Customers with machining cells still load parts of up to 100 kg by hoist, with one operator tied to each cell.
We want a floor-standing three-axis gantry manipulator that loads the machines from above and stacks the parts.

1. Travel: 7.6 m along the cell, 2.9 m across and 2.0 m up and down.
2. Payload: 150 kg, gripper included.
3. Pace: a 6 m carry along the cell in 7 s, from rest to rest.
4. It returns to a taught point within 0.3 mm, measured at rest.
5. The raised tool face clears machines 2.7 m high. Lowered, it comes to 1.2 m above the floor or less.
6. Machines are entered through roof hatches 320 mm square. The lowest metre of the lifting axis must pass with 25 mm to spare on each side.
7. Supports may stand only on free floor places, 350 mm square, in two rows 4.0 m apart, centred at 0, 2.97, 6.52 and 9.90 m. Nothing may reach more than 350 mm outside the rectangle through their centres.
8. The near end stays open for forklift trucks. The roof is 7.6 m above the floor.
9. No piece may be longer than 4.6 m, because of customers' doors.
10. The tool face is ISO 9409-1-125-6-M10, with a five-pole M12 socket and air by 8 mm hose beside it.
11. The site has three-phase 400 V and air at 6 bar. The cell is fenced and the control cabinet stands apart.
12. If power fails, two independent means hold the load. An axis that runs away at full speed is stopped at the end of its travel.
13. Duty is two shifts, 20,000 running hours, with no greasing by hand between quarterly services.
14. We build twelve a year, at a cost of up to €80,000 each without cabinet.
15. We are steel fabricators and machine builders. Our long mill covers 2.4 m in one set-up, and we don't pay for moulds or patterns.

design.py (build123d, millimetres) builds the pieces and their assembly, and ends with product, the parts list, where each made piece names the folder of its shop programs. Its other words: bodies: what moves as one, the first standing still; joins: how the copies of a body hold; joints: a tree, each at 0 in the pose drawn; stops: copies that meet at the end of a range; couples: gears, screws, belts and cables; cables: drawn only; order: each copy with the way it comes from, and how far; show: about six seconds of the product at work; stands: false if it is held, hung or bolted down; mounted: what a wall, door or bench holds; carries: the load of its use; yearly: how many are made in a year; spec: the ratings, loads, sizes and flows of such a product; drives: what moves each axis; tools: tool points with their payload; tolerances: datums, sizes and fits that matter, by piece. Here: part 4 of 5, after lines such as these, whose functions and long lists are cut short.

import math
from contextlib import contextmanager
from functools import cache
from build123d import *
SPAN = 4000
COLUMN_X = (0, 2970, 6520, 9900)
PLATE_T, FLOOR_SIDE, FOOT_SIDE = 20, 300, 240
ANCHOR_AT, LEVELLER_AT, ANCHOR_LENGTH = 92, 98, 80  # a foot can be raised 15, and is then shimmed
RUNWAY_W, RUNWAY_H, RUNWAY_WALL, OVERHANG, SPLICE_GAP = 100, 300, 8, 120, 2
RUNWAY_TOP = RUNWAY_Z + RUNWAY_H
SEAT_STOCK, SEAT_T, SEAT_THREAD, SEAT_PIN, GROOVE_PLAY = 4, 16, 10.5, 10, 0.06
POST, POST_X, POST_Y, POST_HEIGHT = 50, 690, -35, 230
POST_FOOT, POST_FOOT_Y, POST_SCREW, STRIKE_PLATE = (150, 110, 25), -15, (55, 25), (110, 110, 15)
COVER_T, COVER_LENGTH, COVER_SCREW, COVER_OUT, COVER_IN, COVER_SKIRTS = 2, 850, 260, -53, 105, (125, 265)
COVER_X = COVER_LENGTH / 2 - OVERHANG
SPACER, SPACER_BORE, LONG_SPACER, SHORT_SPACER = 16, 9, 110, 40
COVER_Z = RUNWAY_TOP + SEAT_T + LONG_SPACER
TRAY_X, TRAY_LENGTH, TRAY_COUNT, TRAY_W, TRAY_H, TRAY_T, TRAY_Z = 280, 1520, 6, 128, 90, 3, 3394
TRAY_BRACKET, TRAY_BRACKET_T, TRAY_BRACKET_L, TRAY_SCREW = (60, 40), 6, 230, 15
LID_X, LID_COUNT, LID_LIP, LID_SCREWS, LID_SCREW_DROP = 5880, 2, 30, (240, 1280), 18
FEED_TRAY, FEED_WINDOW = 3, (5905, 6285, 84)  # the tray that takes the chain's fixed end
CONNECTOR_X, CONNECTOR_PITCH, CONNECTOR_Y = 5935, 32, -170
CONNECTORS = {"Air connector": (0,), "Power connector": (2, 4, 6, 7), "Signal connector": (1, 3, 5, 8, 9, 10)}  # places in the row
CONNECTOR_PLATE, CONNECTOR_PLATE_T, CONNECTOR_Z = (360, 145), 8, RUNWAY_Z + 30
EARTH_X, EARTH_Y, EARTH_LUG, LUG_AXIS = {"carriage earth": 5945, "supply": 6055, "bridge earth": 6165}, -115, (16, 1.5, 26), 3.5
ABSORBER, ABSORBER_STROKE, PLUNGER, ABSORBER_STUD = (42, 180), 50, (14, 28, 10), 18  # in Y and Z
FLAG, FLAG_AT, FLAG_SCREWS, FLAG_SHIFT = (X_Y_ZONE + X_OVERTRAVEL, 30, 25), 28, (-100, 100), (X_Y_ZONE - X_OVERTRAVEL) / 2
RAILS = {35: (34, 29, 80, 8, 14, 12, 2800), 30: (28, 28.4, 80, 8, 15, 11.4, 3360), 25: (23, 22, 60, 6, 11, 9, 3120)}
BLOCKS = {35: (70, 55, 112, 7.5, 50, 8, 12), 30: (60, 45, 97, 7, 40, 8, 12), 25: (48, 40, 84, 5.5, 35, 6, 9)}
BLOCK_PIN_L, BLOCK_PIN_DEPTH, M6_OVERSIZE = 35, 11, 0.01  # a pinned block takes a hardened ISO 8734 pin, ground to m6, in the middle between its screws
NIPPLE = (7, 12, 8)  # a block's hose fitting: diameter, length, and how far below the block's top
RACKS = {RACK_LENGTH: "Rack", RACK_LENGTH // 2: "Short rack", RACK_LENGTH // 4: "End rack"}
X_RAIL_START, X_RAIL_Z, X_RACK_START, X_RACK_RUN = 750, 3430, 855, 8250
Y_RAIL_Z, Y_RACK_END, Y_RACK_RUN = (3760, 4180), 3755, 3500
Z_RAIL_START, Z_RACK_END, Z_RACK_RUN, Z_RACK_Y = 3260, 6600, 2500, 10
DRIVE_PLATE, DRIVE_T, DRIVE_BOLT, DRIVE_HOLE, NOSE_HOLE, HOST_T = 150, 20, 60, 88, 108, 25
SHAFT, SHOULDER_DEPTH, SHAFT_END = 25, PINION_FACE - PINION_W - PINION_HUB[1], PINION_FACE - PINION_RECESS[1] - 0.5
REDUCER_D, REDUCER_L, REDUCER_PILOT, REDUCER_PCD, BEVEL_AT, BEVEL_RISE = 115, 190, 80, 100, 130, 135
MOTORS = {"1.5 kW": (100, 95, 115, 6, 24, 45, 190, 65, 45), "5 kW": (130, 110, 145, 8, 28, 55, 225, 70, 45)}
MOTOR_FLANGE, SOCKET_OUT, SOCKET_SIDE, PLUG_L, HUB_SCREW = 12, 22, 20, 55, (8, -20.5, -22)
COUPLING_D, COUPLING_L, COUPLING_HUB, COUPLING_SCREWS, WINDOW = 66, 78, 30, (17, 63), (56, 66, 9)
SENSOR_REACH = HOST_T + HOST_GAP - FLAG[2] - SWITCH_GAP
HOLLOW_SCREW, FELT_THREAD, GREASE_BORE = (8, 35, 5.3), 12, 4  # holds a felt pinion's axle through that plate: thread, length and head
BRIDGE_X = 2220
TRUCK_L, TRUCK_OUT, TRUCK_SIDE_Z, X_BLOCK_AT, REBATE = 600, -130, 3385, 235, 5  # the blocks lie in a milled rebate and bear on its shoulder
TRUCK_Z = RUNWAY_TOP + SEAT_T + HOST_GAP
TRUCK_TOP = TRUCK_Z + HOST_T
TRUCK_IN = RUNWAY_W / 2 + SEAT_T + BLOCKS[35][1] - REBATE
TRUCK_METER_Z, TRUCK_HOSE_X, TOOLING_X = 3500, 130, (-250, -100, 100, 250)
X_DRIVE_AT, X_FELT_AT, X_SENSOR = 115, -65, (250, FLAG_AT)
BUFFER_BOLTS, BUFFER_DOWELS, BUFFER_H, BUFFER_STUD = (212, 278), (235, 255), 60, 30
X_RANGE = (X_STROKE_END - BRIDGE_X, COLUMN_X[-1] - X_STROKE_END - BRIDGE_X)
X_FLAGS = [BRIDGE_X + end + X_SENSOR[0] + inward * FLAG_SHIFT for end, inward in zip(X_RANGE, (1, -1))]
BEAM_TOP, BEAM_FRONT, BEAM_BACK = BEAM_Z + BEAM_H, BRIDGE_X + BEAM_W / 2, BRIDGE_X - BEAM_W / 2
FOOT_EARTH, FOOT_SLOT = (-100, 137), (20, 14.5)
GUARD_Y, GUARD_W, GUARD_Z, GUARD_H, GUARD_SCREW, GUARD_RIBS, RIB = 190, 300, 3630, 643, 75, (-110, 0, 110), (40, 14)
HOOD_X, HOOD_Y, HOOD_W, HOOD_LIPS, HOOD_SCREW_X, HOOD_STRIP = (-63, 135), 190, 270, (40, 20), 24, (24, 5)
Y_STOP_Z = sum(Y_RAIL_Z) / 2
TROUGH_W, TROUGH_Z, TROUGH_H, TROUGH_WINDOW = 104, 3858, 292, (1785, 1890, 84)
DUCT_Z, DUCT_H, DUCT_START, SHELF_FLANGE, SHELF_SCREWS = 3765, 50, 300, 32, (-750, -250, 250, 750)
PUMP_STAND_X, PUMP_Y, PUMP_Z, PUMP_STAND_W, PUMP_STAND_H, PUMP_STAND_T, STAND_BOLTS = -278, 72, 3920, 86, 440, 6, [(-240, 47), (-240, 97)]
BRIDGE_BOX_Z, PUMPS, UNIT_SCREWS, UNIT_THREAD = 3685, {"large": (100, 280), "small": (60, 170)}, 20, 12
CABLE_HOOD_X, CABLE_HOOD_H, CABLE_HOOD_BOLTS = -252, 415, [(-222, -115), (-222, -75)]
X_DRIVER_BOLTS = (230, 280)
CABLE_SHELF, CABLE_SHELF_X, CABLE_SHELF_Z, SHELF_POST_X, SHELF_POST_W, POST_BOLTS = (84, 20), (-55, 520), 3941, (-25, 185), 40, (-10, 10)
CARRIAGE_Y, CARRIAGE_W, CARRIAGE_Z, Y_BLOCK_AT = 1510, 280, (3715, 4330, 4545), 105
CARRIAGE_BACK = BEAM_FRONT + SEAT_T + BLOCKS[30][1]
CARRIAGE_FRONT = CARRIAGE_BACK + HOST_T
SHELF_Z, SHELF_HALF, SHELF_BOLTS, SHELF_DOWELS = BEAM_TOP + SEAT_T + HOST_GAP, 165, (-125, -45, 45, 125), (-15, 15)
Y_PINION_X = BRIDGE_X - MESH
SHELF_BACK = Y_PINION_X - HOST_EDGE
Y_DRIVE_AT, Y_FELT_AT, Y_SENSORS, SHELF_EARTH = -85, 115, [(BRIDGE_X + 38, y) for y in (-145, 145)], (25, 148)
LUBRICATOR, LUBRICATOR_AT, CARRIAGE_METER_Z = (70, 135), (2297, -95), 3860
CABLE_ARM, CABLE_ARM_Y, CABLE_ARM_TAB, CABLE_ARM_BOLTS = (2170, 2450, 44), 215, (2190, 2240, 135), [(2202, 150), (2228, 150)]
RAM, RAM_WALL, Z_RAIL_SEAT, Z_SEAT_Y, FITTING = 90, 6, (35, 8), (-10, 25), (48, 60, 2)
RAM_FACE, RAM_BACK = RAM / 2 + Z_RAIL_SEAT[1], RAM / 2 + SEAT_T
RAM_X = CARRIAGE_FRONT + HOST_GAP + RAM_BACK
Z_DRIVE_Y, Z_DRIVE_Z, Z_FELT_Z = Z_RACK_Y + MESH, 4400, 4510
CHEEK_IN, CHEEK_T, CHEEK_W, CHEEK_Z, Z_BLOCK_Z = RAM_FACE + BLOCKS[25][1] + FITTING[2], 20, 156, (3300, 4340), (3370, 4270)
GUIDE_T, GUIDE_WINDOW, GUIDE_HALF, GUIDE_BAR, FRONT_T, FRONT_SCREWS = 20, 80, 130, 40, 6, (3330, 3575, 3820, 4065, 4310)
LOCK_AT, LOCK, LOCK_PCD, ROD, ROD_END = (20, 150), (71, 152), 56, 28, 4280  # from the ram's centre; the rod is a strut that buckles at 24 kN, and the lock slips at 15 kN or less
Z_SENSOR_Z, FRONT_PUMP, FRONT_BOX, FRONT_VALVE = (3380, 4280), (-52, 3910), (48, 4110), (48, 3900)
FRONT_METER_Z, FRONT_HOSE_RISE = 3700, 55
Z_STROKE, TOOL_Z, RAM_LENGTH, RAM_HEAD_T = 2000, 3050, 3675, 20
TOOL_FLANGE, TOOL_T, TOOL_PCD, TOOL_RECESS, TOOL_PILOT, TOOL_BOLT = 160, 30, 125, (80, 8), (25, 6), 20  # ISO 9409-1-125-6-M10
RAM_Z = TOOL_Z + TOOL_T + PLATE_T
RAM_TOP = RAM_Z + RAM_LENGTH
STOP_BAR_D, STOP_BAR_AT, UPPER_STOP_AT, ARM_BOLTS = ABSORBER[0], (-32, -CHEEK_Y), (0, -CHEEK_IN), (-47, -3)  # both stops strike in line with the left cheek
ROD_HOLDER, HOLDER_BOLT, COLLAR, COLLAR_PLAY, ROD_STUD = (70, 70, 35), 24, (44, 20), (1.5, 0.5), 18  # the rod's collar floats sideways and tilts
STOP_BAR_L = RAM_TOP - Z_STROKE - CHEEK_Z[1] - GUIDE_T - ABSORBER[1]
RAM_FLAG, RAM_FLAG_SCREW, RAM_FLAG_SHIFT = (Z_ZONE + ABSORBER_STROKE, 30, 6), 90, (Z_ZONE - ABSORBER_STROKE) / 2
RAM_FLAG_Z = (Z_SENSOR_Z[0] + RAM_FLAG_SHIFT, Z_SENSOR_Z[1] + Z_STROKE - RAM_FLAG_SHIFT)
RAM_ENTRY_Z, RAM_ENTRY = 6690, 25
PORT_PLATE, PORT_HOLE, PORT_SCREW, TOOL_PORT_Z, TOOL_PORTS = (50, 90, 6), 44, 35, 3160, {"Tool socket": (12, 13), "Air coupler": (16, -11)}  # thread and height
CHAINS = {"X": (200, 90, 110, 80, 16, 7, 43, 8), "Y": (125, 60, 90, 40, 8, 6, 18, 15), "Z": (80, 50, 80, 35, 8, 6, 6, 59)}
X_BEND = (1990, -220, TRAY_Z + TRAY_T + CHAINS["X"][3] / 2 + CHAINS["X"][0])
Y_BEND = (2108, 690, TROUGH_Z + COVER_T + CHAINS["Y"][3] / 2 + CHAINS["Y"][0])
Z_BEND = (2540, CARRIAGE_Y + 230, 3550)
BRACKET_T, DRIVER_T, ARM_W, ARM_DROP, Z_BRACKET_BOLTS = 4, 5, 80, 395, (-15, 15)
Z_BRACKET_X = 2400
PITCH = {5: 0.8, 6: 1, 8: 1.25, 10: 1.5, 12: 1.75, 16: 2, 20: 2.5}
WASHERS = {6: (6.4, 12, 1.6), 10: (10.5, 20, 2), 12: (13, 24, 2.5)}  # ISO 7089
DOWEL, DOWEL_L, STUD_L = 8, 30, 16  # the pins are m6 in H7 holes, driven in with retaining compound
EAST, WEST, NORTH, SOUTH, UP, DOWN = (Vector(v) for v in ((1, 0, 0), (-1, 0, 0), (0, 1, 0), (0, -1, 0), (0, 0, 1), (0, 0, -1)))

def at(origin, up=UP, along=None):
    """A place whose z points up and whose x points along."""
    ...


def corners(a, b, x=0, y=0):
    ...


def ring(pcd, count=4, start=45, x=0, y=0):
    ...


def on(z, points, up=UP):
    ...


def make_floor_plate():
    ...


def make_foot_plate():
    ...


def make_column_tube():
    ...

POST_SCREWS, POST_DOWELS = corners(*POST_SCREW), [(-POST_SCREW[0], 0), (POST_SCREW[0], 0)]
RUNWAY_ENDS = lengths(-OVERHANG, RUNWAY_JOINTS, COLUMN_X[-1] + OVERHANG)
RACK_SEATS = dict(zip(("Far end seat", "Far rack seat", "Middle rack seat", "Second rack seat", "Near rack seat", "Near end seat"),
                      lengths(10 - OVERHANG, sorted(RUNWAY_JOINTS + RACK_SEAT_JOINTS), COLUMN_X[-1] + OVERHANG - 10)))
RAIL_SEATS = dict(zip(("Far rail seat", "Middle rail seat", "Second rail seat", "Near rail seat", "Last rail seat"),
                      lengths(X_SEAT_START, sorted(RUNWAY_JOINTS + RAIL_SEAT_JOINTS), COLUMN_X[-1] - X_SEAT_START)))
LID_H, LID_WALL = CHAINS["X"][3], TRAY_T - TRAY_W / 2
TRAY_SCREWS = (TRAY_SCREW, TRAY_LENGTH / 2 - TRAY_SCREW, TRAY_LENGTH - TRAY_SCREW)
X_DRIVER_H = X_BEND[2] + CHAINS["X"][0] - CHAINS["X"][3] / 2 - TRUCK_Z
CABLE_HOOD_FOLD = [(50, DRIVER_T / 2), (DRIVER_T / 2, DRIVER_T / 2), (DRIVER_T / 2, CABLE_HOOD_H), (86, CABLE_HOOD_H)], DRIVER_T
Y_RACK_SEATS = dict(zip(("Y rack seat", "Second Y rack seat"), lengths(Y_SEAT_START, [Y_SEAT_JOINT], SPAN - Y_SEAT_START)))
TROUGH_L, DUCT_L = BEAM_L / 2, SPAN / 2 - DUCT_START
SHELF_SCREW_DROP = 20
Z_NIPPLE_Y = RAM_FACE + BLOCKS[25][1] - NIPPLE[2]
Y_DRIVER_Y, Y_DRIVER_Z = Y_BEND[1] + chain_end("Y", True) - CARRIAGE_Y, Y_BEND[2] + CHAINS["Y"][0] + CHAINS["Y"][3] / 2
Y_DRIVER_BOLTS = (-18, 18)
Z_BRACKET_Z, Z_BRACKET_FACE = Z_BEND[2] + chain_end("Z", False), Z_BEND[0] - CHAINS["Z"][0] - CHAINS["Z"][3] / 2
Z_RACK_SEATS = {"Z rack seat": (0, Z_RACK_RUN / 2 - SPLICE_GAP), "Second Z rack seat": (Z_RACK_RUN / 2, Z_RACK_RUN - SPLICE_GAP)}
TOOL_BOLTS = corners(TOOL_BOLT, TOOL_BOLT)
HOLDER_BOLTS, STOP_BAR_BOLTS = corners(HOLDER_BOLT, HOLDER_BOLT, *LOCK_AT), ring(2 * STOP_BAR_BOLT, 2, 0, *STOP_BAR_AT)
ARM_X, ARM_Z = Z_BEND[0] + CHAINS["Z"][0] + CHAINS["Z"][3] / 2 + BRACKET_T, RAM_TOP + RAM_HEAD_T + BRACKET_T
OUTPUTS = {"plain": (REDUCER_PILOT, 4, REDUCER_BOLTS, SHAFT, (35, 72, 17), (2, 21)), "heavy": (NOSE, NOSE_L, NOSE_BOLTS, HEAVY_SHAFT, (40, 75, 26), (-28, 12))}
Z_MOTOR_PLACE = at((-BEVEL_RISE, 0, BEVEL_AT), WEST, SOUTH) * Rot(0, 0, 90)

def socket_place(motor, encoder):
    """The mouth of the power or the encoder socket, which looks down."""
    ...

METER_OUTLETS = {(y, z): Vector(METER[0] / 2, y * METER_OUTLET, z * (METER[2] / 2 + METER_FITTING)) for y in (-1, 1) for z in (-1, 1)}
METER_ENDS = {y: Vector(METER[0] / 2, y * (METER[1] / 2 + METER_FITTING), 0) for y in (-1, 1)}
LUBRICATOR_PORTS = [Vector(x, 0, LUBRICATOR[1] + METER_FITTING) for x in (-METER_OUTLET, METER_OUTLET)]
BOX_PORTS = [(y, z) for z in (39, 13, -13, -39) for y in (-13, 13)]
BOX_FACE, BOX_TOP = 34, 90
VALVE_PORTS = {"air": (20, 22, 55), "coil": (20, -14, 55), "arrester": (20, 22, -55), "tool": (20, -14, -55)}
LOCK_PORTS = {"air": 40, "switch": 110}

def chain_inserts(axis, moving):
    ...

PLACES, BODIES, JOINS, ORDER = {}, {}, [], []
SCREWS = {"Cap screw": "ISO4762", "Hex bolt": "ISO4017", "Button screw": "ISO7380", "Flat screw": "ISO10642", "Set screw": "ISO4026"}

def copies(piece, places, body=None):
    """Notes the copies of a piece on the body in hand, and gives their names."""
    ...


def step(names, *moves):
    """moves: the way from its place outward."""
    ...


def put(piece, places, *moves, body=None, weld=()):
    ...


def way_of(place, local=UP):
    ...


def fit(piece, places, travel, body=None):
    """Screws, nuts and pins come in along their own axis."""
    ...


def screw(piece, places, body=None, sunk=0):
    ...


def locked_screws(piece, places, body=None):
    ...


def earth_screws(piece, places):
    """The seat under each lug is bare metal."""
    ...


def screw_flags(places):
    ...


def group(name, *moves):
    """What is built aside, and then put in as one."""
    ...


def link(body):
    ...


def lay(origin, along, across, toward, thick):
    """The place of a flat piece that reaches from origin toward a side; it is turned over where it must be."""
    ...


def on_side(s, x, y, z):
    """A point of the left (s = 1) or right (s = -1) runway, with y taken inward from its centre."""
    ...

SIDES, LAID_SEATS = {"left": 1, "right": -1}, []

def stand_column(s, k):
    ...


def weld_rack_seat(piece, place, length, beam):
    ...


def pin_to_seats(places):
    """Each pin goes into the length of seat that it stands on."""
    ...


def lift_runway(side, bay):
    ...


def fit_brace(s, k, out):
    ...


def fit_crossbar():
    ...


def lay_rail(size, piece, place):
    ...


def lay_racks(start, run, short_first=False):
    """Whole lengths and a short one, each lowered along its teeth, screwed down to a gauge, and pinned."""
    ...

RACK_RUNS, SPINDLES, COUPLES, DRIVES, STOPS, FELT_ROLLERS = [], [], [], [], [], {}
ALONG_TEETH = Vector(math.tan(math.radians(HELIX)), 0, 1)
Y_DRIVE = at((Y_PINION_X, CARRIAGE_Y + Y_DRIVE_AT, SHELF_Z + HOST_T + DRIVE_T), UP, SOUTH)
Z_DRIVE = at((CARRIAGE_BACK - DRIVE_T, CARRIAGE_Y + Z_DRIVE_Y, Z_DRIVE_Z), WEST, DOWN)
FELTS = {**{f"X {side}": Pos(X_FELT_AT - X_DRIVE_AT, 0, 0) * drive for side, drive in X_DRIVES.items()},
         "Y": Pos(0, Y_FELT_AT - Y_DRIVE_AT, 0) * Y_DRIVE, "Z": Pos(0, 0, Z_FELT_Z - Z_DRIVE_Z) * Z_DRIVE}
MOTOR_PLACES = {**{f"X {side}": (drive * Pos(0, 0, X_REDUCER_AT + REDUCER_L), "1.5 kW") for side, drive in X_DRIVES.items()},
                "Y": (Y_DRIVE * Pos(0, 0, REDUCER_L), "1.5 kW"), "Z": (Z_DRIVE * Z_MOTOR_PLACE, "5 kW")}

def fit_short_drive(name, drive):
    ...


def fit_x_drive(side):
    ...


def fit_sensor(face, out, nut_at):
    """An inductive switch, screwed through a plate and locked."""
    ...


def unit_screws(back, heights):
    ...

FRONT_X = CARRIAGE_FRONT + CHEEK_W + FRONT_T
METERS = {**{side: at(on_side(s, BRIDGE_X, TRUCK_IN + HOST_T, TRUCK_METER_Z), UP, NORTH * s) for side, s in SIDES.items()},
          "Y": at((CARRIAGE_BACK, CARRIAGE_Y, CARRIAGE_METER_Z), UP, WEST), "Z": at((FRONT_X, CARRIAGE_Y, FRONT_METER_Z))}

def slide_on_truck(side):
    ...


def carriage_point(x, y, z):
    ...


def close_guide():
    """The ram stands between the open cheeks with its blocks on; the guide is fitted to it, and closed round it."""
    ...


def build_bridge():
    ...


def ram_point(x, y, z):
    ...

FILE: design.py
def hang_ram():
    """The blocks go on at the bench, in full view. The ram then comes in from the front, and stays on the crane until the Z drive is in mesh."""
    r, head_top = ram_point, RAM_TOP + RAM_HEAD_T
    racks, ports = at(r(-RAM_BACK, Z_RACK_Y, Z_RACK_END), WEST, DOWN), at(r(RAM / 2, 0, TOOL_PORT_Z), EAST, NORTH)
    with group("ram", way_of(racks, -ALONG_TEETH) * 30, EAST * 200):
        ram = put("Ram tube", at(r(0, 0, RAM_Z)))
        put("Ram plug", at(r(0, 0, RAM_Z - PLATE_T)), DOWN * 30, weld=[ram])
        put("Ram head", at(r(0, 0, RAM_TOP)), UP * 30, weld=[ram])
        for k, piece in enumerate(Z_RACK_SEATS):
            weld_rack_seat(piece, at(r(-RAM / 2, sum(Z_SEAT_Y) / 2, Z_RACK_END - k * Z_RACK_RUN / 2), WEST, DOWN), Z_RACK_RUN / 2, ram)
            for out in (SOUTH, NORTH):
                put("Z rail seat", at(r(0, out.Y * RAM / 2, Z_RAIL_START + k * RAILS[25][6] / 2), out, UP), out * 30, weld=[ram])
        for out in (SOUTH, NORTH):
            lay_rail(25, "Z rail", at(r(0, out.Y * RAM_FACE, Z_RAIL_START), out, UP))
            for z, way in zip(Z_BLOCK_Z[::-1], (DOWN, UP)):
                put("Z block", at(r(0, out.Y * RAM_FACE, z), out, way), DOWN * (z - Z_RAIL_START + 60), out * 80, body="carriage")
        lay_racks(racks, Z_RACK_RUN)
        put("Ram flag", [at(r(RAM / 2, 0, z), EAST, UP) for z in RAM_FLAG_Z], EAST * 20)
        screw("Flat screw M5x12", [at(r(RAM / 2 + RAM_FLAG[2], 0, z + d), EAST) for z in RAM_FLAG_Z for d in (-RAM_FLAG_SCREW, RAM_FLAG_SCREW)])
        JOINS.append([put("Grommet", at(r(RAM / 2, 0, RAM_ENTRY_Z), EAST), EAST * 20), ram, "snap"])
        bar = at(r(*STOP_BAR_AT, RAM_TOP - STOP_BAR_L))
        put("Stop bar", bar, DOWN * 30)
        screw("Cap screw M8x35", [at(r(x, y, head_top)) for x, y in STOP_BAR_BOLTS])
        for place, end, fork in ((bar * Rot(180, 0, 0), -Z_STROKE, "Guide top-1"), (at(r(*UPPER_STOP_AT, RAM_Z)), 0, "Guide foot-1")):
            STOPS.append({"joint": "Z", "at": end, "between": [put("Small buffer", place, way_of(place) * 25), fork]})
    with link("carriage"):
        close_guide()
    put("Tool flange", at(r(0, 0, TOOL_Z)), DOWN * 30)
    screw("Flat screw M8x40", [at(r(x, y, TOOL_Z + TOOL_RECESS[1]), DOWN) for x, y in TOOL_BOLTS], sunk=8)
    with group("ports", EAST * 40):  # the lines are connected to them outside, and pushed back
        put("Port plate", ports)
        for piece, (_, z) in TOOL_PORTS.items():
            fit(piece, [ports * Pos(0, z, PORT_PLATE[2])], 20)
    screw("Button screw M6x12", [ports * Pos(0, z, PORT_PLATE[2]) for z in (-PORT_SCREW, PORT_SCREW)])
    with group("arrester rod", UP * (head_top - ROD_END + 20)):
        put("Rod collar", at(r(*LOCK_AT, head_top)))
        put("Arrester rod", at(r(*LOCK_AT, head_top)), DOWN * 40)
    put("Rod holder", at(r(*LOCK_AT, head_top)), UP * 30)
    screw("Cap screw M8x50", [at(r(x, y, head_top + ROD_HOLDER[2])) for x, y in HOLDER_BOLTS])
    put("Chain arm", at((ARM_X, Z_BEND[1], ARM_Z), SOUTH, WEST), UP * 30)
    locked_screws("Button screw M8x20", [at((RAM_X + x, Z_BEND[1], ARM_Z)) for x in ARM_BOLTS])


FRAME_EARTHS = {name: at((x, EARTH_Y, CONNECTOR_Z)) for name, x in EARTH_X.items()}
EARTHS = {"bridge earth": at((BRIDGE_X + FOOT_EARTH[0], FOOT_EARTH[1], TRUCK_TOP + SEAT_T), UP, WEST),
          "carriage earth": at(carriage_point(SHELF_BACK + SHELF_EARTH[0], SHELF_EARTH[1], SHELF_Z + HOST_T), UP, WEST)}
CHAIN_PLACES = {"X": at(X_BEND), "Y": at(Y_BEND, UP, NORTH), "Z": at(Z_BEND, EAST, UP)}


def lay_chain(axis, fixed, moving, *moves):
    step(copies(f"{axis} chain run", [CHAIN_PLACES[axis]], fixed) + copies(f"{axis} chain loop", [CHAIN_PLACES[axis]], moving), *moves)


def chain_screws(axis, moving, sheet, body):
    screw(f"Button screw M6x{round(sheet + CHAINS[axis][5])}", [CHAIN_PLACES[axis] * insert * Pos(0, 0, sheet) for insert in chain_inserts(axis, moving)], body)


def line_window(piece, place, sheet):
    JOINS.append([put(piece, place, UP * 20), sheet, "snap"])


def wall_screws(middle, z):
    locked_screws("Button screw M6x10", [at((BEAM_BACK - COVER_T, middle + y, z - SHELF_SCREW_DROP), WEST) for y in SHELF_SCREWS])


def fit_chains():
    for k in range(TRAY_COUNT):
        start = Vector(TRAY_X + k * TRAY_LENGTH, X_BEND[1], TRAY_Z)
        with group(f"tray {k + 1}", UP * STUD_L, SOUTH * 150):
            tray = put("Feed tray" if k == FEED_TRAY else "Chain tray", at(start, EAST, NORTH))
            studs = put("Clinch stud", [at(start + Vector(x, 0, TRAY_T), DOWN) for x in TRAY_SCREWS], UP * 20)
            JOINS.extend([name, tray, "press"] for name in studs)
            if k == FEED_TRAY:
                line_window("Tray edge guard", at((sum(FEED_WINDOW[:2]) / 2, X_BEND[1], TRAY_Z + TRAY_T)), tray)
        fit("Nut M5", [at(start + Vector(x, 0, -TRAY_BRACKET_T), DOWN) for x in TRAY_SCREWS], 15)
    for piece, slots in CONNECTORS.items():
        fit(piece, [at((CONNECTOR_X + k * CONNECTOR_PITCH, CONNECTOR_Y, CONNECTOR_Z)) for k in slots], 30)
    earth_screws("Hex bolt M8x12", list(FRAME_EARTHS.values()))
    for body in ("bridge", "carriage"):
        with link(body):
            earth_screws("Hex bolt M8x16", [EARTHS[f"{body} earth"]])
    lay_chain("X", "frame", "bridge", UP * 120)
    chain_screws("X", False, TRAY_T, "frame")
    for lid in (at((LID_X + k * TRAY_LENGTH, X_BEND[1], TRAY_Z + TRAY_T + LID_H), EAST, NORTH) for k in range(LID_COUNT)):
        put("Tray lid", lid, UP * 100)
        locked_screws("Button screw M6x10", [lid * at((-TRAY_W / 2, -LID_SCREW_DROP, z), WEST) for z in LID_SCREWS])
    with link("bridge"):
        put("X chain driver", at((BRIDGE_X, TRUCK_OUT, TRUCK_Z + X_DRIVER_H), EAST, SOUTH), SOUTH * 150)
        locked_screws("Button screw M8x20", [at((BRIDGE_X + x, TRUCK_OUT - DRIVER_T, TRUCK_Z + HOST_T / 2), SOUTH) for x in X_DRIVER_BOLTS])
        chain_screws("X", True, DRIVER_T, "bridge")
        with group("cable shelf", SOUTH * 5, UP * 400):
            shelf = put("Cable shelf", at((BRIDGE_X, X_BEND[1], CABLE_SHELF_Z), EAST, NORTH))
            put("Shelf post", [at((BRIDGE_X + x, TRUCK_OUT, CABLE_SHELF_Z), EAST, SOUTH) for x in SHELF_POST_X], DOWN * 30, weld=[shelf])
        screw("Button screw M6x12", [at((BRIDGE_X + x + d, TRUCK_OUT - DRIVER_T, TRUCK_Z + HOST_T / 2), SOUTH) for x in SHELF_POST_X for d in POST_BOLTS])
        put("Cable hood", at((BRIDGE_X + CABLE_HOOD_X, 0, TRUCK_TOP), SOUTH, EAST), UP * 60)
        locked_screws("Button screw M8x20", [at((BRIDGE_X + x, y, TRUCK_TOP + CABLE_HOOD_FOLD[1])) for x, y in CABLE_HOOD_BOLTS])
        with group("Y chain", WEST * 150):
            trough = put("Feed trough", at((BEAM_BACK, (SPAN - TROUGH_L) / 2, TROUGH_Z), NORTH, WEST))
            line_window("Trough edge guard", at((Y_BEND[0], sum(TROUGH_WINDOW[:2]) / 2, TROUGH_Z + COVER_T), UP, NORTH), trough)
            lay_chain("Y", "bridge", "carriage", UP * 320)
            chain_screws("Y", False, COVER_T, "bridge")
            put("Y chain driver", at(carriage_point(SHELF_BACK - BRACKET_T, Y_DRIVER_Y, Y_DRIVER_Z), SOUTH, EAST), UP * 20, body="carriage")
            chain_screws("Y", True, BRACKET_T, "carriage")
        wall_screws((SPAN - TROUGH_L) / 2, TROUGH_Z)
        locked_screws("Button screw M8x20", [at(carriage_point(SHELF_BACK - BRACKET_T, Y_DRIVER_Y + y, SHELF_Z + HOST_T / 2), WEST) for y in Y_DRIVER_BOLTS], "carriage")
        for piece, middle, z in (("Chain trough", (SPAN + TROUGH_L) / 2, TROUGH_Z), ("Cable duct", (SPAN - DUCT_L) / 2, DUCT_Z), ("Cable duct", (SPAN + DUCT_L) / 2, DUCT_Z)):
            put(piece, at((BEAM_BACK, middle, z), NORTH, WEST), WEST * 30)
            wall_screws(middle, z)
    with link("carriage"):
        with group("Z chain", NORTH * 150):
            lay_chain("Z", "carriage", "ram")
            put("Z chain bracket", at(carriage_point(Z_BRACKET_FACE, CHEEK_IN + CHEEK_T, Z_BRACKET_Z), DOWN, WEST), WEST * 20)
            chain_screws("Z", False, BRACKET_T, "carriage")
        locked_screws("Cap screw M6x16", [at(carriage_point(Z_BRACKET_X, CHEEK_IN + CHEEK_T + BRACKET_T, Z_BRACKET_Z + z), NORTH) for z in Z_BRACKET_BOLTS])
        chain_screws("Z", True, BRACKET_T, "ram")


def fit_pump(side):
    s = SIDES[side]
    back = on_side(s, BRIDGE_X + PUMP_STAND_X, PUMP_Y, 0)
    put("Pump stand", at(back + UP * TRUCK_TOP, SOUTH, EAST), UP * 30)
    locked_screws("Button screw M8x20", [at(on_side(s, BRIDGE_X + x, y, TRUCK_TOP + PUMP_STAND_T)) for x, y in STAND_BOLTS])
    if side == "left":
        put("Distributor", at(back + Vector(PUMP_STAND_T, 0, BRIDGE_BOX_Z)), UP * 700)
        unit_screws(back, [BRIDGE_BOX_Z])
    put("Grease pump", at(back + Vector(PUMP_STAND_T, 0, PUMP_Z)), UP * 150)
    unit_screws(back, [PUMP_Z + 40])


def cover_bridge_end(s):
    y, hood_y = (on_side(s, 0, end, 0).Y for end in (GUARD_Y, HOOD_Y))
    ys, hood_ys = ((middle - GUARD_SCREW, middle + GUARD_SCREW) for middle in (y, hood_y))
    seats, top = BEAM_FRONT + SEAT_T, BEAM_TOP + SEAT_T
    put("Short spacer", [at((seats, a, z), EAST) for a in ys for z in Y_RAIL_Z], EAST * 20)
    with group(f"guard {len(PLACES.get('Bridge guard', [])) + 1}", EAST * 80):
        guard = put("Bridge guard", at((seats + SHORT_SPACER, y, GUARD_Z), UP, SOUTH))
        put("Guard end", lay(on_side(s, BEAM_FRONT, GUARD_Y + GUARD_W / 2, 0), EAST, UP, NORTH * s, COVER_T), NORTH * s * 20, weld=[guard])
    screw("Button screw M8x50", [at((seats + SHORT_SPACER + COVER_T, a, z), EAST) for a in ys for z in Y_RAIL_Z])
    put("Short spacer", [at((BRIDGE_X + HOOD_SCREW_X, a, top)) for a in hood_ys], UP * 20)
    put("Bridge hood", at((BRIDGE_X, hood_y, top + SHORT_SPACER), SOUTH, EAST), UP * 60)
    put("Hood strip", at((BRIDGE_X + HOOD_SCREW_X, hood_y, top + SHORT_SPACER + COVER_T), UP, NORTH), UP * 20)
    screw("Button screw M8x55", [at((BRIDGE_X + HOOD_SCREW_X, a, top + SHORT_SPACER + COVER_T + HOOD_STRIP[1])) for a in hood_ys])


def close_runway_end(side, near):
    s, out = SIDES[side], EAST if near else WEST
    p = lambda x, y, z: on_side(s, COLUMN_X[-1] - x if near else x, y, z)
    base, corner = RUNWAY_TOP + SEAT_T, f"{side} {'near' if near else 'far'}"
    pin_to_seats([at(p(POST_X + x, y, base)) for x, y in POST_DOWELS])
    with group(f"{corner} post", UP * 60):
        foot = put("Post foot", at(p(POST_X, POST_FOOT_Y, base), UP, EAST * s))
        post = put("Stop post", at(p(POST_X, POST_Y, base + POST_FOOT[2])), UP * 30, weld=[foot])
        target = put("Strike plate", at(p(POST_X + POST / 2, POST_Y, TRUCK_TOP + BUFFER_H), -out), -out * 30, weld=[post])
    screw("Cap screw M12x40", [at(p(POST_X + x, y, base + POST_FOOT[2])) for x, y in POST_SCREWS])
    STOPS.append({"joint": "X", "at": X_RANGE[near], "between": [f"X buffer-{(1 if s > 0 else 3) + near}", target]})
    xs = (COVER_X - COVER_SCREW, COVER_X + COVER_SCREW)
    put("Long spacer", [at(p(x, 0, base)) for x in xs], UP * 20)
    with group(f"{corner} cover", UP * 300):
        cover = put("Runway cover" if out.X * s < 0 else "Mirrored cover", at(p(COVER_X, 0, COVER_Z), EAST * s, NORTH * s))
        put("Cover end", lay(p(COVER_X + COVER_LENGTH / 2, 0, COVER_Z), NORTH * s, UP, -out, COVER_T), -out * 20, weld=[cover])
    screw("Cap screw M8x120", [at(p(x, 0, COVER_Z + COVER_T)) for x in xs])


def erect():
    for side, s in SIDES.items():
        for k in range(len(COLUMN_X)):
            stand_column(s, k)
        for bay in range(len(RUNWAY_ENDS)):
            lift_runway(side, bay)
        for bay in range(len(RUNWAY_ENDS)):
            fit_brace(s, bay, EAST)
            fit_brace(s, bay + 1, WEST)
        for k in range(3):
            lay_rail(35, "X rail", at(on_side(s, X_RAIL_START + k * RAILS[35][6], RUNWAY_W / 2 + SEAT_T, X_RAIL_Z), NORTH * s, EAST))
        lay_racks(at(on_side(s, X_RACK_START + (X_RACK_RUN if s < 0 else 0), 0, RUNWAY_TOP + SEAT_T), UP, EAST * s), X_RACK_RUN, short_first=s > 0)
        screw_flags([at(on_side(s, x, FLAG_AT, RUNWAY_TOP + SEAT_T)) for x in X_FLAGS])
    fit_crossbar()
    with link("bridge"):
        for side in SIDES:
            slide_on_truck(side)
        build_bridge()
    for side in SIDES:
        for near in (False, True):
            close_runway_end(side, near)
    with link("ram"):
        hang_ram()
    with link("carriage"):
        fit_short_drive("Z", Z_DRIVE)
        fit_short_drive("Y", Y_DRIVE)
        for x, y in Y_SENSORS:
            fit_sensor(carriage_point(x, y, SHELF_Z + HOST_T - SENSOR_REACH), UP, SENSOR_REACH)
    with link("bridge"):
        for side in SIDES:
            fit_x_drive(side)
    fit_chains()
    with link("bridge"):
        for side in SIDES:
            fit_pump(side)
        for s in SIDES.values():
            cover_bridge_end(s)


erect()


# ================================================================ cables and hoses
POWER, FEEDBACK, SIGNAL, AIR, GREASE, EARTH = "#3c3c40 rubber", "#55585c rubber", "black rubber", "#7f9bd0 plastic", "#2c2c2c plastic", "#8fa83a rubber"
# Diameter, sheath, lane across the chains, and layer: 1 lies outside in the X chain's bend, and goes on to the carriage.
TRUNKS = {"air": (8, AIR, 27, 1), "carriage signals": (9, SIGNAL, 17.5, 1), "Z power": (12.5, POWER, 5.5, 1), "Z encoder": (7, FEEDBACK, -5.5, 1),
          "Y power": (11, POWER, -15.5, 1), "Y encoder": (7, FEEDBACK, -26, 1), "X right power": (11, POWER, 23, -1), "X left power": (11, POWER, 10.5, -1),
          "X left encoder": (7, FEEDBACK, 0, -1), "X right encoder": (7, FEEDBACK, -12, -1), "bridge signals": (9, SIGNAL, -26, -1),
          "carriage earth": (6, EARTH, -33.5, 1), "bridge earth": (6, EARTH, 33, -1)}
LAYER, RETURN_Z, HOOD_LANE, DUCT_LANE_Z, RISER_Y, LEAD, HOSE, THIN_HOSE = 8, CABLE_SHELF_Z + 17, 2015, DUCT_Z + 18, CARRIAGE_Y + CABLE_ARM_Y, 4.5, 6, 4
MOTOR_LEVELS = {"Y encoder": 4450, "Y power": 4485, "Z power": 4450, "Z encoder": 4560}  # at which each cable leaves the riser
BRIDGE_BOX = Vector(BRIDGE_X + PUMP_STAND_X + PUMP_STAND_T, PUMP_Y, BRIDGE_BOX_Z)
CARRIAGE_BOX, VALVE, SMALL_PUMP = (carriage_point(FRONT_X, *unit) for unit in (FRONT_BOX, FRONT_VALVE, FRONT_PUMP))


def cable(d, finish, *way):
    """way: the corners from end to end, each on the body last named; a fourth figure is the radius of a corner, which else is 4 d."""
    stations = []
    for item in way:
        if isinstance(item, str):
            body = item
        elif isinstance(item, dict):
            stations.append((body, Vector([item.get(name, v) for name, v in zip("xyz", stations[-1][1])]), 4 * d))
        else:
            x, y, z, radius = (*item, 4 * d)[:4]
            stations.append((body, Vector(x, y, z), radius))
    legs = [(b[1] - a[1]).normalized() for a, b in zip(stations, stations[1:])]
    through = []
    for (body, corner, radius), come, go in zip(stations, legs[:1] + legs, legs + legs[-1:]):
        back = radius * math.tan(math.radians(come.get_angle(go)) / 2)
        for point, heading in ((corner - come * back, come), (corner + go * back, go)):
            if not through or (point - through[-1][1]).length > 1:
                through.append((body, point, heading))
    return {"d": d, "finish": finish, "through": [[body, [round(v, 1) for v in point], [round(v, 3) for v in heading]] for body, point, heading in through]}


def to(**changed):
    """The next corner of a cable, with the other coordinates as before."""
    return changed


def plug_end(name):
    motor, _, kind = name.rpartition(" ")
    place, size = MOTOR_PLACES[motor]
    return (place * Pos(socket_place(size, kind == "encoder")) * Pos(0, 0, -PLUG_L)).position


def lug_end(place, beyond=0):
    return (place * Pos(EARTH_LUG[2] + beyond, 0, LUG_AXIS)).position

def trunk(k, name):
    """From its connector or earth screw through the X chain, and on to the unit that it serves."""
    d, finish, lane, layer = TRUNKS[name]
    start = [lug_end(FRAME_EARTHS[name], beyond) for beyond in (0, 45)] if name in EARTHS else [Vector(CONNECTOR_X + k * CONNECTOR_PITCH, CONNECTOR_Y, CONNECTOR_Z + 42)]
    x, y, r = start[-1].X, X_BEND[1] + lane, CHAINS["X"][0] + layer * LAYER
    low, high, back = X_BEND[2] - r, X_BEND[2] + r, RETURN_Z - layer * LAYER
    turn, loop = X_BEND[0] + CHAINS["X"][7] * CHAINS["X"][1] + 90 - layer * LAYER, (back - high) / 2
    way = ["frame", *start, to(z=CONNECTOR_Z + 68), (x, y, low - 72), (x, y, low),
           "bridge", (X_BEND[0] - r, y, low, r), (X_BEND[0] - r, y, high, r), (turn, y, high, loop), (turn, y, back, loop)]
    if name.startswith("X left"):
        end = plug_end(name)
        return cable(d, finish, *way, (end.X, y, back), (end.X, y, 4120), end + DOWN * 70, end)
    if name == "bridge earth":
        end = lug_end(EARTHS[name])
        return cable(d, finish, *way, (end.X - 20, y, back), to(y=-20), to(z=end.Z), to(x=end.X - 45, y=end.Y), end)
    x, z, drop = HOOD_LANE + lane, DUCT_LANE_Z - layer * LAYER, -25 - layer * LAYER
    if name == "bridge signals":
        end = BRIDGE_BOX + Vector(12, 0, BOX_TOP)
        return cable(d, finish, *way, (x, y, back), (x, drop, back), (x, drop, end.Z + 75), end + UP * 75, end)
    duct = Y_BEND[0] + (lane if layer > 0 else math.copysign(41, lane))
    way += [(x, y, back), (x, drop, back), (x, drop, z), (x, drop + 85, z), (duct, DUCT_START - 70, z)]
    if layer < 0:
        end, past = plug_end(name), SPAN + 152 - lane / 2
        return cable(d, finish, *way, (duct, past, z), (end.X, past, z), (end.X, past, 4120), end + DOWN * 70, end)
    r, window = CHAINS["Y"][0], TROUGH_WINDOW[1] - 25
    low, high = Y_BEND[2] - r, Y_BEND[2] + r
    way += [(duct, window, z, (low - z) / 2), (duct, window, low, (low - z) / 2), "carriage", (duct, Y_BEND[1] - r, low, r), (duct, Y_BEND[1] - r, high, r)]
    if lane > 10:
        end, side = (VALVE + Vector(VALVE_PORTS["air"]), 1) if name == "air" else (CARRIAGE_BOX + Vector(12, 0, BOX_TOP), -1)
        way += [(duct, RISER_Y + 5 * side, high), to(z=SHELF_Z + HOST_T + BRACKET_T + d / 2 + 0.2), to(x=end.X + 3 * (side > 0))]
        return cable(d, finish, *way, *([to(y=end.Y + 30), to(z=end.Z + 95), end + UP * 30] if name == "air" else [to(y=end.Y)]), end)
    way.append((duct, RISER_Y, high))
    if name == "carriage earth":
        end = lug_end(EARTHS[name])
        return cable(d, finish, *way, (end.X - 45, RISER_Y, end.Z), to(y=end.Y), end)
    end, level = plug_end(name), MOTOR_LEVELS[name]
    return cable(d, finish, *way, (duct, RISER_Y, level), *([(duct, end.Y, level), end + DOWN * 25] if name[0] == "Y" else [end + DOWN * 60]), end)


def lead(body, box, port, *way):
    """From a port of a distributor, straight out of its face."""
    start = box + Vector(BOX_FACE, *BOX_PORTS[port])
    return cable(LEAD, SIGNAL, body, start, start + EAST * (42 if 1 < port < 6 else 28), *way)


def pump_port(base, size, socket, below):
    return base + Vector(0.3 * PUMPS[size][0] * (2 if socket else 1), 0, -12 - below)


def meter_port(name, port, beyond=0):
    """The mouth of an end (-1 or 1) or of an outlet (its side and 1 for the top), or a point straight out of it."""
    mouth, out = (METER_ENDS[port], NORTH * port) if port in METER_ENDS else (METER_OUTLETS[port], UP * port[1])
    return (METERS[name] * Pos(mouth + out * beyond)).position


def felt_port(name, beyond=HOLLOW_SCREW[2]):
    """The mouth of the hollow screw, or a point so far over the plate."""
    return (FELTS[name] * Pos(0, 0, beyond - DRIVE_T)).position


def bridge_lines():
    lines = []
    for (port, pump_line), (side, s) in zip(((4, 1), (5, 3)), SIDES.items()):
        p = lambda x, y, z: on_side(s, BRIDGE_X + x, y, z)
        pump, switch = on_side(s, BRIDGE_BOX.X, PUMP_Y, PUMP_Z), p(*X_SENSOR, TRUCK_TOP - SENSOR_REACH + 74)
        socket, outlet = [pump_port(pump, "large", True, z) for z in (40, 0)], [pump_port(pump, "large", False, z) for z in (0, 50)]
        across = lambda x: [to(x=x - 50, y=200), to(z=DUCT_Z + 40), to(x=x, y=280), to(y=SPAN - 280), to(x=x - 50, y=SPAN - 200), to(z=3720)] if s < 0 else []
        lines.append(lead("bridge", BRIDGE_BOX, port, *across(2062), (2120, switch.Y, switch.Z + 40), switch + UP * 40, switch))
        lines.append(lead("bridge", BRIDGE_BOX, pump_line, *across(2068), on_side(s, 1990, 150, 3720), to(z=socket[0].Z), *socket))
        lines.append(cable(HOSE, GREASE, "bridge", *outlet, p(-275, 175, outlet[1].Z - 30), to(z=TRUCK_METER_Z), meter_port(side, s, 60), meter_port(side, s)))
        lines.append(cable(THIN_HOSE, GREASE, "bridge", meter_port(side, (s, 1)), meter_port(side, (s, 1), 20), p(-150, 175, TRUCK_Z), to(z=TRUCK_TOP + 70), p(-150, 20, TRUCK_TOP + 70),
                           felt_port(f"X {side}", 70), felt_port(f"X {side}")))
        for end in (-1, 1):
            start, nipple = meter_port(side, (-end * s, -1)), p(end * (X_BLOCK_AT - BLOCKS[35][2] / 2 - NIPPLE[1]), TRUCK_IN + REBATE - NIPPLE[2], X_RAIL_Z)
            lines.append(cable(THIN_HOSE, GREASE, "bridge", start, to(z=X_RAIL_Z), p(end * TRUCK_HOSE_X, TRUCK_IN + HOST_T + 20, X_RAIL_Z), (BRIDGE_X + end * TRUCK_HOSE_X, nipple.Y, X_RAIL_Z, 12), nipple))
    return lines


def carriage_grease():
    """The small pump feeds the Z blocks' metering block, and through it that of the Y blocks; the lubricator feeds the two felt pinions."""
    c, outlet, lines = carriage_point, pump_port(SMALL_PUMP, "small", False, 0), []
    lines.append(cable(HOSE, GREASE, "carriage", outlet, outlet + DOWN * 40, c(FRONT_X + 14, -105, outlet.Z - 100), meter_port("Z", -1, 60), meter_port("Z", -1)))
    lines.append(cable(HOSE, GREASE, "carriage", meter_port("Z", 1), meter_port("Z", 1, 80), to(x=CARRIAGE_FRONT + 85), to(x=CARRIAGE_FRONT + 20, y=CARRIAGE_Y + 152),
                       to(z=CARRIAGE_METER_Z), to(x=meter_port("Y", -1).X), meter_port("Y", -1)))
    for y, z in METER_OUTLETS:
        nipple = c(RAM_X, y * Z_NIPPLE_Y, Z_BLOCK_Z[z > 0] - z * (BLOCKS[25][2] / 2 + NIPPLE[1]))
        lines.append(cable(THIN_HOSE, GREASE, "carriage", meter_port("Z", (y, z)), to(z=FRONT_METER_Z + z * FRONT_HOSE_RISE), to(x=FRONT_X + 20, y=nipple.Y), to(x=RAM_X), nipple))
        nipple = c(CARRIAGE_BACK - NIPPLE[2], y * (Y_BLOCK_AT - BLOCKS[30][2] / 2 - NIPPLE[1]), Y_RAIL_Z[z > 0])
        behind_striker = [meter_port("Y", (-y, z), 20), to(x=BEAM_FRONT + 8, z=Y_STOP_Z - 45), to(z=Y_STOP_Z + 45), to(x=nipple.X, z=Y_STOP_Z + 110)] if z > 0 else []
        lines.append(cable(THIN_HOSE, GREASE, "carriage", meter_port("Y", (-y, z)), *behind_striker, to(x=nipple.X, z=nipple.Z), nipple))
    y_port, z_port = (c(*LUBRICATOR_AT, SHELF_Z + HOST_T) + port for port in LUBRICATOR_PORTS)
    lines.append(cable(THIN_HOSE, GREASE, "carriage", y_port, y_port + UP * 25, to(x=Y_PINION_X + 85, y=CARRIAGE_Y - 35), to(z=felt_port("Y", 34).Z), to(x=Y_PINION_X, y=CARRIAGE_Y + 20),
                       felt_port("Y", 34), felt_port("Y")))
    lines.append(cable(THIN_HOSE, GREASE, "carriage", z_port, to(z=Z_FELT_Z), felt_port("Z", 32), felt_port("Z")))
    return lines


def carriage_lines():
    c, box, over = carriage_point, CARRIAGE_BOX, CHEEK_Z[1] + GUIDE_T + 20
    lines = [lead("carriage", box, port, to(x=FRONT_X + 90, z=z + side * 60), to(y=CARRIAGE_Y, z=z), to(x=FRONT_X + 67)) for port, z, side in zip((4, 2), Z_SENSOR_Z, (1, -1))]
    for port, (x, y), lane in zip((0, 1), Y_SENSORS, (CARRIAGE_Y - 145, CARRIAGE_Y + 198)):
        lines.append(lead("carriage", box, port, to(z=4215), to(y=lane), to(z=over), to(x=x + 50), to(x=x, y=CARRIAGE_Y + y), to(z=SHELF_Z + HOST_T - SENSOR_REACH + 74)))
    coil, socket = VALVE + Vector(VALVE_PORTS["coil"]), pump_port(SMALL_PUMP, "small", True, 0)
    lines.append(lead("carriage", box, 6, to(y=coil.Y, z=coil.Z + 30), to(x=coil.X), coil))
    lines.append(lead("carriage", box, 5, to(x=FRONT_X + 95, z=socket.Z + 90), to(y=socket.Y), to(z=socket.Z - 30), to(x=socket.X), socket))
    air, (lock, switch) = VALVE + Vector(VALVE_PORTS["arrester"]), (c(RAM_X + LOCK_AT[0] + LOCK[0] / 2 + 12, LOCK_AT[1], CHEEK_Z[1] + GUIDE_T + z) for z in LOCK_PORTS.values())
    lines.append(cable(HOSE, AIR, "carriage", air, air + DOWN * 35, to(x=lock.X + 38, y=lock.Y), to(z=lock.Z), lock))
    lines.append(lead("carriage", box, 3, to(x=lock.X + 70, y=lock.Y, z=box.Z + 80), to(z=switch.Z), switch))
    return lines


def tool_line(d, finish, side, piece, *start):
    """Through the Z chain, then down inside the ram, with slack to draw out, to a port beside the flange."""
    r, y, x = CHAINS["Z"][0], Z_BEND[1] + 12 * side, Z_BEND[0] + CHAINS["Z"][0]
    entry, port = Z_BEND[2] + CHAINS["Z"][6] * CHAINS["Z"][1] + 75, ram_point(RAM / 2 + PORT_PLATE[2] - 12, 0, TOOL_PORT_Z + TOOL_PORTS[piece][1])
    return cable(d, finish, "carriage", *start, (Z_BEND[0] + 10, y, entry), (Z_BEND[0] - r, y, entry), "ram", (Z_BEND[0] - r, y, Z_BEND[2] - r, r), (x, y, Z_BEND[2] - r, r),
                 (x, y, RAM_ENTRY_Z + 4.5 * side), to(y=CARRIAGE_Y), to(x=RAM_X - 6 - 6 * side), to(z=port.Z), port)


TOOL_AIR, TOOL_SIGNALS = VALVE + Vector(VALVE_PORTS["tool"]), CARRIAGE_BOX + Vector(BOX_FACE, *BOX_PORTS[7])
CABLES = [*(trunk(k, name) for k, name in enumerate(TRUNKS)), *bridge_lines(), *carriage_lines(), *carriage_grease(),
          tool_line(8, AIR, 1, "Air coupler", TOOL_AIR, TOOL_AIR + DOWN * 60, (Z_BEND[0] + 10, Z_BEND[1] + 12, TOOL_AIR.Z - 60)),
          tool_line(7, SIGNAL, -1, "Tool socket", TOOL_SIGNALS, TOOL_SIGNALS + EAST * 30, (TOOL_SIGNALS.X + 30, Z_BEND[1] - 12, TOOL_SIGNALS.Z - 60))]


# ================================================================ what each piece is
STEEL, S355, SHEET, ALLOY, C45 = "mild steel S235", "structural steel S355", "steel DC01", "aluminium 6061-T6", "steel C45"
LIGHT, SLATE, BRIDGE_GREY, DARK, PALE_BLUE = "#b3b1ad paint", "#5a5a6a paint", "#6f6670 paint", "#3a3838 paint", "#a9c0ea"
LAMINATIONS = "electrical steel M270-35A"  # insulated sheets of 0.35; a stack and its winding are drawn as one ring
BLACKENED, ANODISED, BRIGHT = "blackened steel", "#5a5660 anodised aluminium", "aluminium"


def made(material, finish, names):
    return {name: {"folder": name.lower().replace(" ", "_"), "material": material, "finish": finish} for name in names.split(", ")}


def bought(name, material, finish, grams, *threads):
    return {"bought": name, "material": material, "finish": finish, "grams": grams, **({"threads": list(threads)} if threads else {})}


def tapped(m, depth, places, pitch=None, male=False):
    """Threads that go in from each place."""
    return [{"male": male, "d": m, "pitch": pitch or PITCH[m], "from": list(place.position), "to": list((place * Pos(0, 0, -depth)).position)} for place in places]


def stud(m, top, bottom, pitch=None, x=0, y=0):
    return tapped(m, top - bottom, [at((x, y, top))], pitch, male=True)[0]


def back_threads(z):
    return tapped(6, UNIT_THREAD, [at((0, 0, z + d), WEST) for d in (-UNIT_SCREWS, UNIT_SCREWS)])


def hub_threads(*heights):
    return tapped(6, 18, [at((-1, HUB_SCREW[1], z), EAST) for z in heights])


def guide(axis, size, kg_a_metre, block_grams):
    name, (_, h, _, _, spacing, m, deep) = f"profile rail guide size {size} with sealed ball blocks", BLOCKS[size]
    return {f"{axis} rail": bought(name, "hardened shaft steel", "#2e2e30 steel", round(kg_a_metre * RAILS[size][6])),
            f"{axis} block": bought(name, "bearing steel 100Cr6", "steel", block_grams, *tapped(m, deep, on(h, corners(spacing / 2, spacing / 2))))}


def motor(kind, size, rating, holding, grams):
    name = f"AC servo motor {size} 400 V 3000 rpm {rating} with thermal protector, 24 V holding brake of {holding} and safety-rated absolute encoder"
    socket = lambda encoder: stud(23, socket_place(size, encoder)[2] + 12, socket_place(size, encoder)[2], 1, *socket_place(size, encoder)[:2])
    case, stator, rotor, brake, encoder = grams
    return {f"{kind} case": bought(name, ALLOY, "#8c8c8e paint", case, socket(False)), f"{kind} stator": bought(name, LAMINATIONS, "copper", stator),
            f"{kind} rotor": bought(name, C45, "steel", rotor), f"{kind} brake": bought(name, STEEL, "#4a4a4c paint", brake),
            f"{kind} encoder": bought(name, ALLOY, "#c9c7c2 paint", encoder, socket(True)), f"{kind} bearing": bought(name, "bearing steel 100Cr6", "steel", 115)}


def reducer(kind, name, output, size, flange, grams):
    (_, _, pcd, m), bolts, (case, carrier, bearing) = MOTORS[size][:4], OUTPUTS[output][2], grams
    return {f"{kind} case": bought(name, STEEL, "#9a9896 paint", case, *tapped(10, 20, on(0, bolts, DOWN)), *tapped(m, 18, [flange * hole for hole in on(0, ring(pcd))])),
            f"{kind} carrier": bought(name, "alloy steel 42CrMo4", "steel", carrier, *tapped(8, 20, [at((0, 0, -SHAFT_END), DOWN)])),
            f"{kind} bearing": bought(name, "bearing steel 100Cr6", "steel", bearing)}


def chain(axis, kg_a_metre, rating=""):
    """The threads are in the steel end brackets, which are drawn as part of the last links."""
    r, pitch, w, h, _, lid, fixed, loose = CHAINS[axis]
    name = f"energy chain {w} x {h} R{r} with steel end brackets and strain relief combs{rating}"
    return {f"{axis} chain {part}": bought(name, "PA6-GF30", f"{PALE_BLUE} plastic", round(kg_a_metre * length), *tapped(6, lid, chain_inserts(axis, part == "loop")))
            for part, length in (("run", fixed * pitch), ("loop", loose * pitch + math.pi * r))}


RACK_SET, REDUCER = "helical rack and pinion set, module 3, hardened and ground, with felt lubricating pinions", "planetary reducer 115, 8:1, long shaft"
Y_REDUCER, ANGLE_REDUCER = (f"{kind} reducer 115, 8:1, heavy output on taper roller bearings, for 8 kN at 70 from its face" for kind in ("planetary", "right-angle planetary"))
ARRESTER = f"rod lock {ROD} mm, holds 10 kN and slips by 15, spring closed, opened by air at 6 bar, with its rod and a 24 V switch that reports it open"
PIECES = {
    **made(STEEL, LIGHT, "Floor plate, Foot plate, Column tube, Gusset, Head gusset, End head, Inner head, Column pad, Brace tube, End brace tube, Brace foot, Brace head, Brace pad"),
    **made(STEEL, LIGHT, "Far runway, Middle runway, Near runway, Runway pad, End plate, Splice lug, Side pad, Post foot, Stop post, Strike plate, Tray bracket, Connector plate"),
    **made(STEEL, LIGHT, "Crossbar, Crossbar flange, Crossbar cap, Chain tray, Feed tray, Tray lid, Truck plate, Truck side, Buffer bracket, Pump stand, X chain driver"),
    **made(STEEL, LIGHT, "Y chain driver, Z chain bracket, Chain arm, Ram head, Buffer disc, Shelf post, Cable arm"),
    **made(STEEL, "#2a2a2a paint", ", ".join([*RACK_SEATS, *RAIL_SEATS, *Y_RACK_SEATS, "Y rail seat", *Z_RACK_SEATS, "Z rail seat"])),
    **made(S355, BRIDGE_GREY, "Bridge beam, Bridge leg, Bridge foot"), **made(STEEL, BRIDGE_GREY, "Beam cap, Stop pad"),
    **made(S355, DARK, "Ram tube"), **made(STEEL, DARK, "Ram plug"),
    **made(STEEL, f"{PALE_BLUE} paint", "Cable hood"), **made(STEEL, "steel", "Fitting plate"),
    **made(STEEL, "zinc steel", "Long spacer, Short spacer, Adjuster, Stop block, Limit flag, Ram flag, Drive plate, Housing plate, Shaft sleeve, End washer, Rod collar, Port plate"),
    **made(SHEET, SLATE, "Runway cover, Mirrored cover, Cover end"),
    **made(SHEET, LIGHT, "Bridge hood, Chain trough, Feed trough, Cable duct, Cable shelf"),
    **made(SHEET, "#26262b paint", "Bridge guard, Guard end"), **made(STEEL, "#26262b paint", "Hood strip"),
    **made(ALLOY, ANODISED, "Carriage plate, Carriage shelf, Striker, Guide cheek, Guide top, Guide front"),
    **made(ALLOY, BRIGHT, "Guide foot, Rod holder, Drive housing, Reducer plate"),
    **made(C45, BLACKENED, "Pinion shaft, Tool flange"), **made(STEEL, BLACKENED, "Stop bar"),
    **guide("X", 35, 6.3, 1450), **guide("Y", 30, 4.5, 900), **guide("Z", 25, 3.2, 510),
    **{piece: bought(RACK_SET, C45, "#55552f steel", round(5.6 * length)) for length, piece in RACKS.items()},
    "Pinion": bought(RACK_SET, "case-hardening steel 16MnCr5", "steel", 750), "Heavy pinion": bought(RACK_SET, "case-hardening steel 16MnCr5", "steel", 660),
    "Felt roller": bought(RACK_SET, "felt", "#d9c43a felt", 25), "Felt axle": bought(RACK_SET, C45, "zinc steel", 50, *tapped(HOLLOW_SCREW[0], FELT_THREAD, [at((0, 0, -DRIVE_T - HOST_T))])),
    "Hollow screw": bought("hollow screw M8 x 35, with a port for 4 mm grease hose", C45, "zinc steel", 16, stud(HOLLOW_SCREW[0], 0, -HOLLOW_SCREW[1])),
    **motor("Motor", "1.5 kW", "4.9 N m", "8 N m", (1500, 3400, 1900, 1500, 350)), **motor("Lift motor", "5 kW", "15.8 N m", "24 N m", (2900, 8200, 4300, 3000, 450)),
    **reducer("Reducer", REDUCER, "plain", "1.5 kW", Pos(0, 0, REDUCER_L), (4600, 1500, 320)),
    **reducer("Y reducer", Y_REDUCER, "heavy", "1.5 kW", Pos(0, 0, REDUCER_L), (5600, 1800, 500)),
    **reducer("Angle reducer", ANGLE_REDUCER, "heavy", "5 kW", Z_MOTOR_PLACE, (9500, 1800, 500)),
    **{f"{kind} sun": bought(name, "case-hardening steel 16MnCr5", "steel", 700, *hub_threads(REDUCER_L + HUB_SCREW[2])) for kind, name in (("Reducer", REDUCER), ("Y reducer", Y_REDUCER))},
    "Angle reducer sun": bought(ANGLE_REDUCER, "case-hardening steel 16MnCr5", "steel", 320),
    "Bevel pinion": bought(ANGLE_REDUCER, "case-hardening steel 16MnCr5", "steel", 900, *hub_threads(HUB_SCREW[2])),
    "Coupling": bought("bellows coupling 25 x 25 with keyed clamp hubs, 80 N m, 160 peak, for an offset of 0.2", C45, "steel", 1200, *hub_threads(*COUPLING_SCREWS)),
    "Bearing inner ring": {"bought": "BEARING 6205"}, "Bearing outer ring": {"bought": "BEARING 6205"},  # 2RS, greased for life
    "Key": bought("parallel key DIN 6885 A 8 x 7 x 28", C45, "steel", 11),
    "Block pin": bought(f"hardened dowel pin ISO 8734 {DOWEL} m6 x {BLOCK_PIN_L}", "bearing steel 100Cr6", "steel", 14),
    "Metering block": bought("grease metering block, four outlets", "brass C360", "nickel", 330),
    "Rack lubricator": bought("automatic grease cartridge 250 ml, two outlets, on an M10 stud", "PA6", "#d9c43a plastic", 520, stud(10, 0, -18)),
    "Grease pump": bought("grease pump 24 V 20 W, 1.5 l, on a metal base with M12 connector", "PA6", "#3d5560 plastic", 2600, *back_threads(40)),
    "Small pump": bought("grease pump 24 V 6 W, 0.25 l, on a metal base with M12 connector", "PA6", "#3d5560 plastic", 800, *back_threads(40)),
    "X buffer": bought("cellular polyurethane buffer 100 x 100, 1400 J, 30 kN at 900 J, on an M12 stud", "TPU", "#7a4a2c rubber", 600, stud(12, 0, -BUFFER_STUD)),
    "Small buffer": bought("hydraulic safety buffer 42 x 180, stroke 50, 900 J, 20 kN, on an M12 stud", C45, BLACKENED, 1100, stud(12, 0, -ABSORBER_STUD)),
    "Fall arrester": bought(ARRESTER, STEEL, "#c9c7c2 paint", 3000, *tapped(6, 14, on(0, ring(LOCK_PCD, 6, 0), DOWN))),
    "Arrester rod": bought(ARRESTER, "hardened shaft steel", "chrome", 12200, stud(16, ROD_STUD, 0)),
    "Valve block": bought("valve block, two 3/2 solenoid valves 24 V 2 W", ALLOY, BRIGHT, 650, *back_threads(0)),
    "Distributor": bought("M12 distributor, 8 ports, 24 V 4 A, with brass inserts", "PBT-GF30", "#d9c43a plastic", 280, *back_threads(0)),
    "Limit switch": bought("inductive safety switch M12 24 V, PL d, two tested outputs, range 4 mm, with its plug", "brass C360", "nickel", 40, stud(12, 50, 0, 1)),
    **{f"{kind} plug": bought(f"keyed M23 cable plug, {rating}", "zinc", "nickel", 110, *tapped(23, 10, [at((0, 0, 10))], 1))
       for kind, rating in (("Power", "6 poles with earth, 630 V 30 A"), ("Encoder", "17 poles, 60 V"))},
    **{f"{kind} connector": bought(f"{name}, M20 panel thread", "zinc", "nickel", 90, stud(20, 0, -22, 1.5))
       for kind, name in (("Power", "keyed socket, 6 poles with earth, 630 V 30 A"), ("Signal", "coded socket, 19 poles, 60 V"), ("Air", "bulkhead air coupling 8 mm, 10 bar"))},
    "Earth lug": bought("ring cable lug 6 mm2, M8", "copper", "tin", 4), "Toothed washer": bought("toothed lock washer DIN 6798 A 8.4", "spring steel", "zinc steel", 1),
    **{f"Lock washer M{m}": bought(f"wedge lock washer pair DIN 25201-4 for M{m}", C45, "zinc steel", grams) for m, grams in ((6, 0.7), (8, 1.5))},
    **{f"{place} edge guard": bought("edge protector strip, cut to length", "rubber EPDM", "black rubber", grams) for place, grams in (("Tray", 25), ("Trough", 10))},
    "Tool socket": bought("M12 panel socket, 5 poles, 24 V 2 A", "brass C360", "nickel", 25, stud(12, 0, -12, 1)),
    "Air coupler": bought("bulkhead push-in air fitting 8 mm, M16 x 1", "brass C360", "brass", 40, stud(16, 0, -12, 1)),
    "Sight plug": bought("blind grommet 50", "rubber EPDM", "#8a8590 rubber", 25), "Grommet": bought("cable grommet 25", "rubber EPDM", "black rubber", 4),
    "Hose grommet": bought("cable grommet 11", "rubber EPDM", "black rubber", 1),
    **chain("X", 3.2, ", self-supporting over 4.5 m with 1.6 kg/m"), **chain("Y", 1.4), **chain("Z", 1.1),
    "Anchor": {"bought": f"ROD M20x{ANCHOR_LENGTH}"},  # a resin anchor: the 170 that lie in the concrete are not drawn
    **{f"Nut M{m}": {"bought": f"ISO4032 M{m}"} for m in (5, 8, 16, 20)}, **{f"Washer M{m}": {"bought": f"ISO7089 M{m}"} for m in WASHERS},
    "Lock nut M12": {"bought": "ISO4035 M12"}, "Switch nut": {"bought": "ISO4035 M12x1"}, "Clinch stud": {"bought": f"STUD M5x{STUD_L}"}, "Dowel": {"bought": f"ISO2338 {DOWEL}x{DOWEL_L}"},
    **{piece: {"bought": f"{standard} {piece.split()[-1]}"} for piece in PLACES for kind, standard in SCREWS.items() if piece.startswith(kind)},
}
PIECES["Truck plate"]["threads"] = tapped(12, HOST_T, on(HOST_T, [X_SENSOR]), 1)
PIECES["Carriage shelf"]["threads"] = tapped(12, HOST_T, on(HOST_T, [(x - SHELF_BACK, y) for x, y in Y_SENSORS]), 1)
PIECES["Guide front"]["threads"] = tapped(12, FRONT_T, on(FRONT_T, [(0, z) for z in Z_SENSOR_Z]), 1)
PIECES["Port plate"]["threads"] = [tapped(m, PORT_PLATE[2], on(PORT_PLATE[2], [(0, z)]), 1)[0] for m, z in TOOL_PORTS.values()]


def placed(piece, shape):
    return [place * shape for place in PLACES[piece]]


if __name__ == "__main__":
    assembly = Compound(children=[
        *placed("Floor plate", make_floor_plate()),  # Floor plate
        *placed("Foot plate", make_foot_plate()),  # Foot plate
        *placed("Column tube", make_column_tube()),  # Column tube
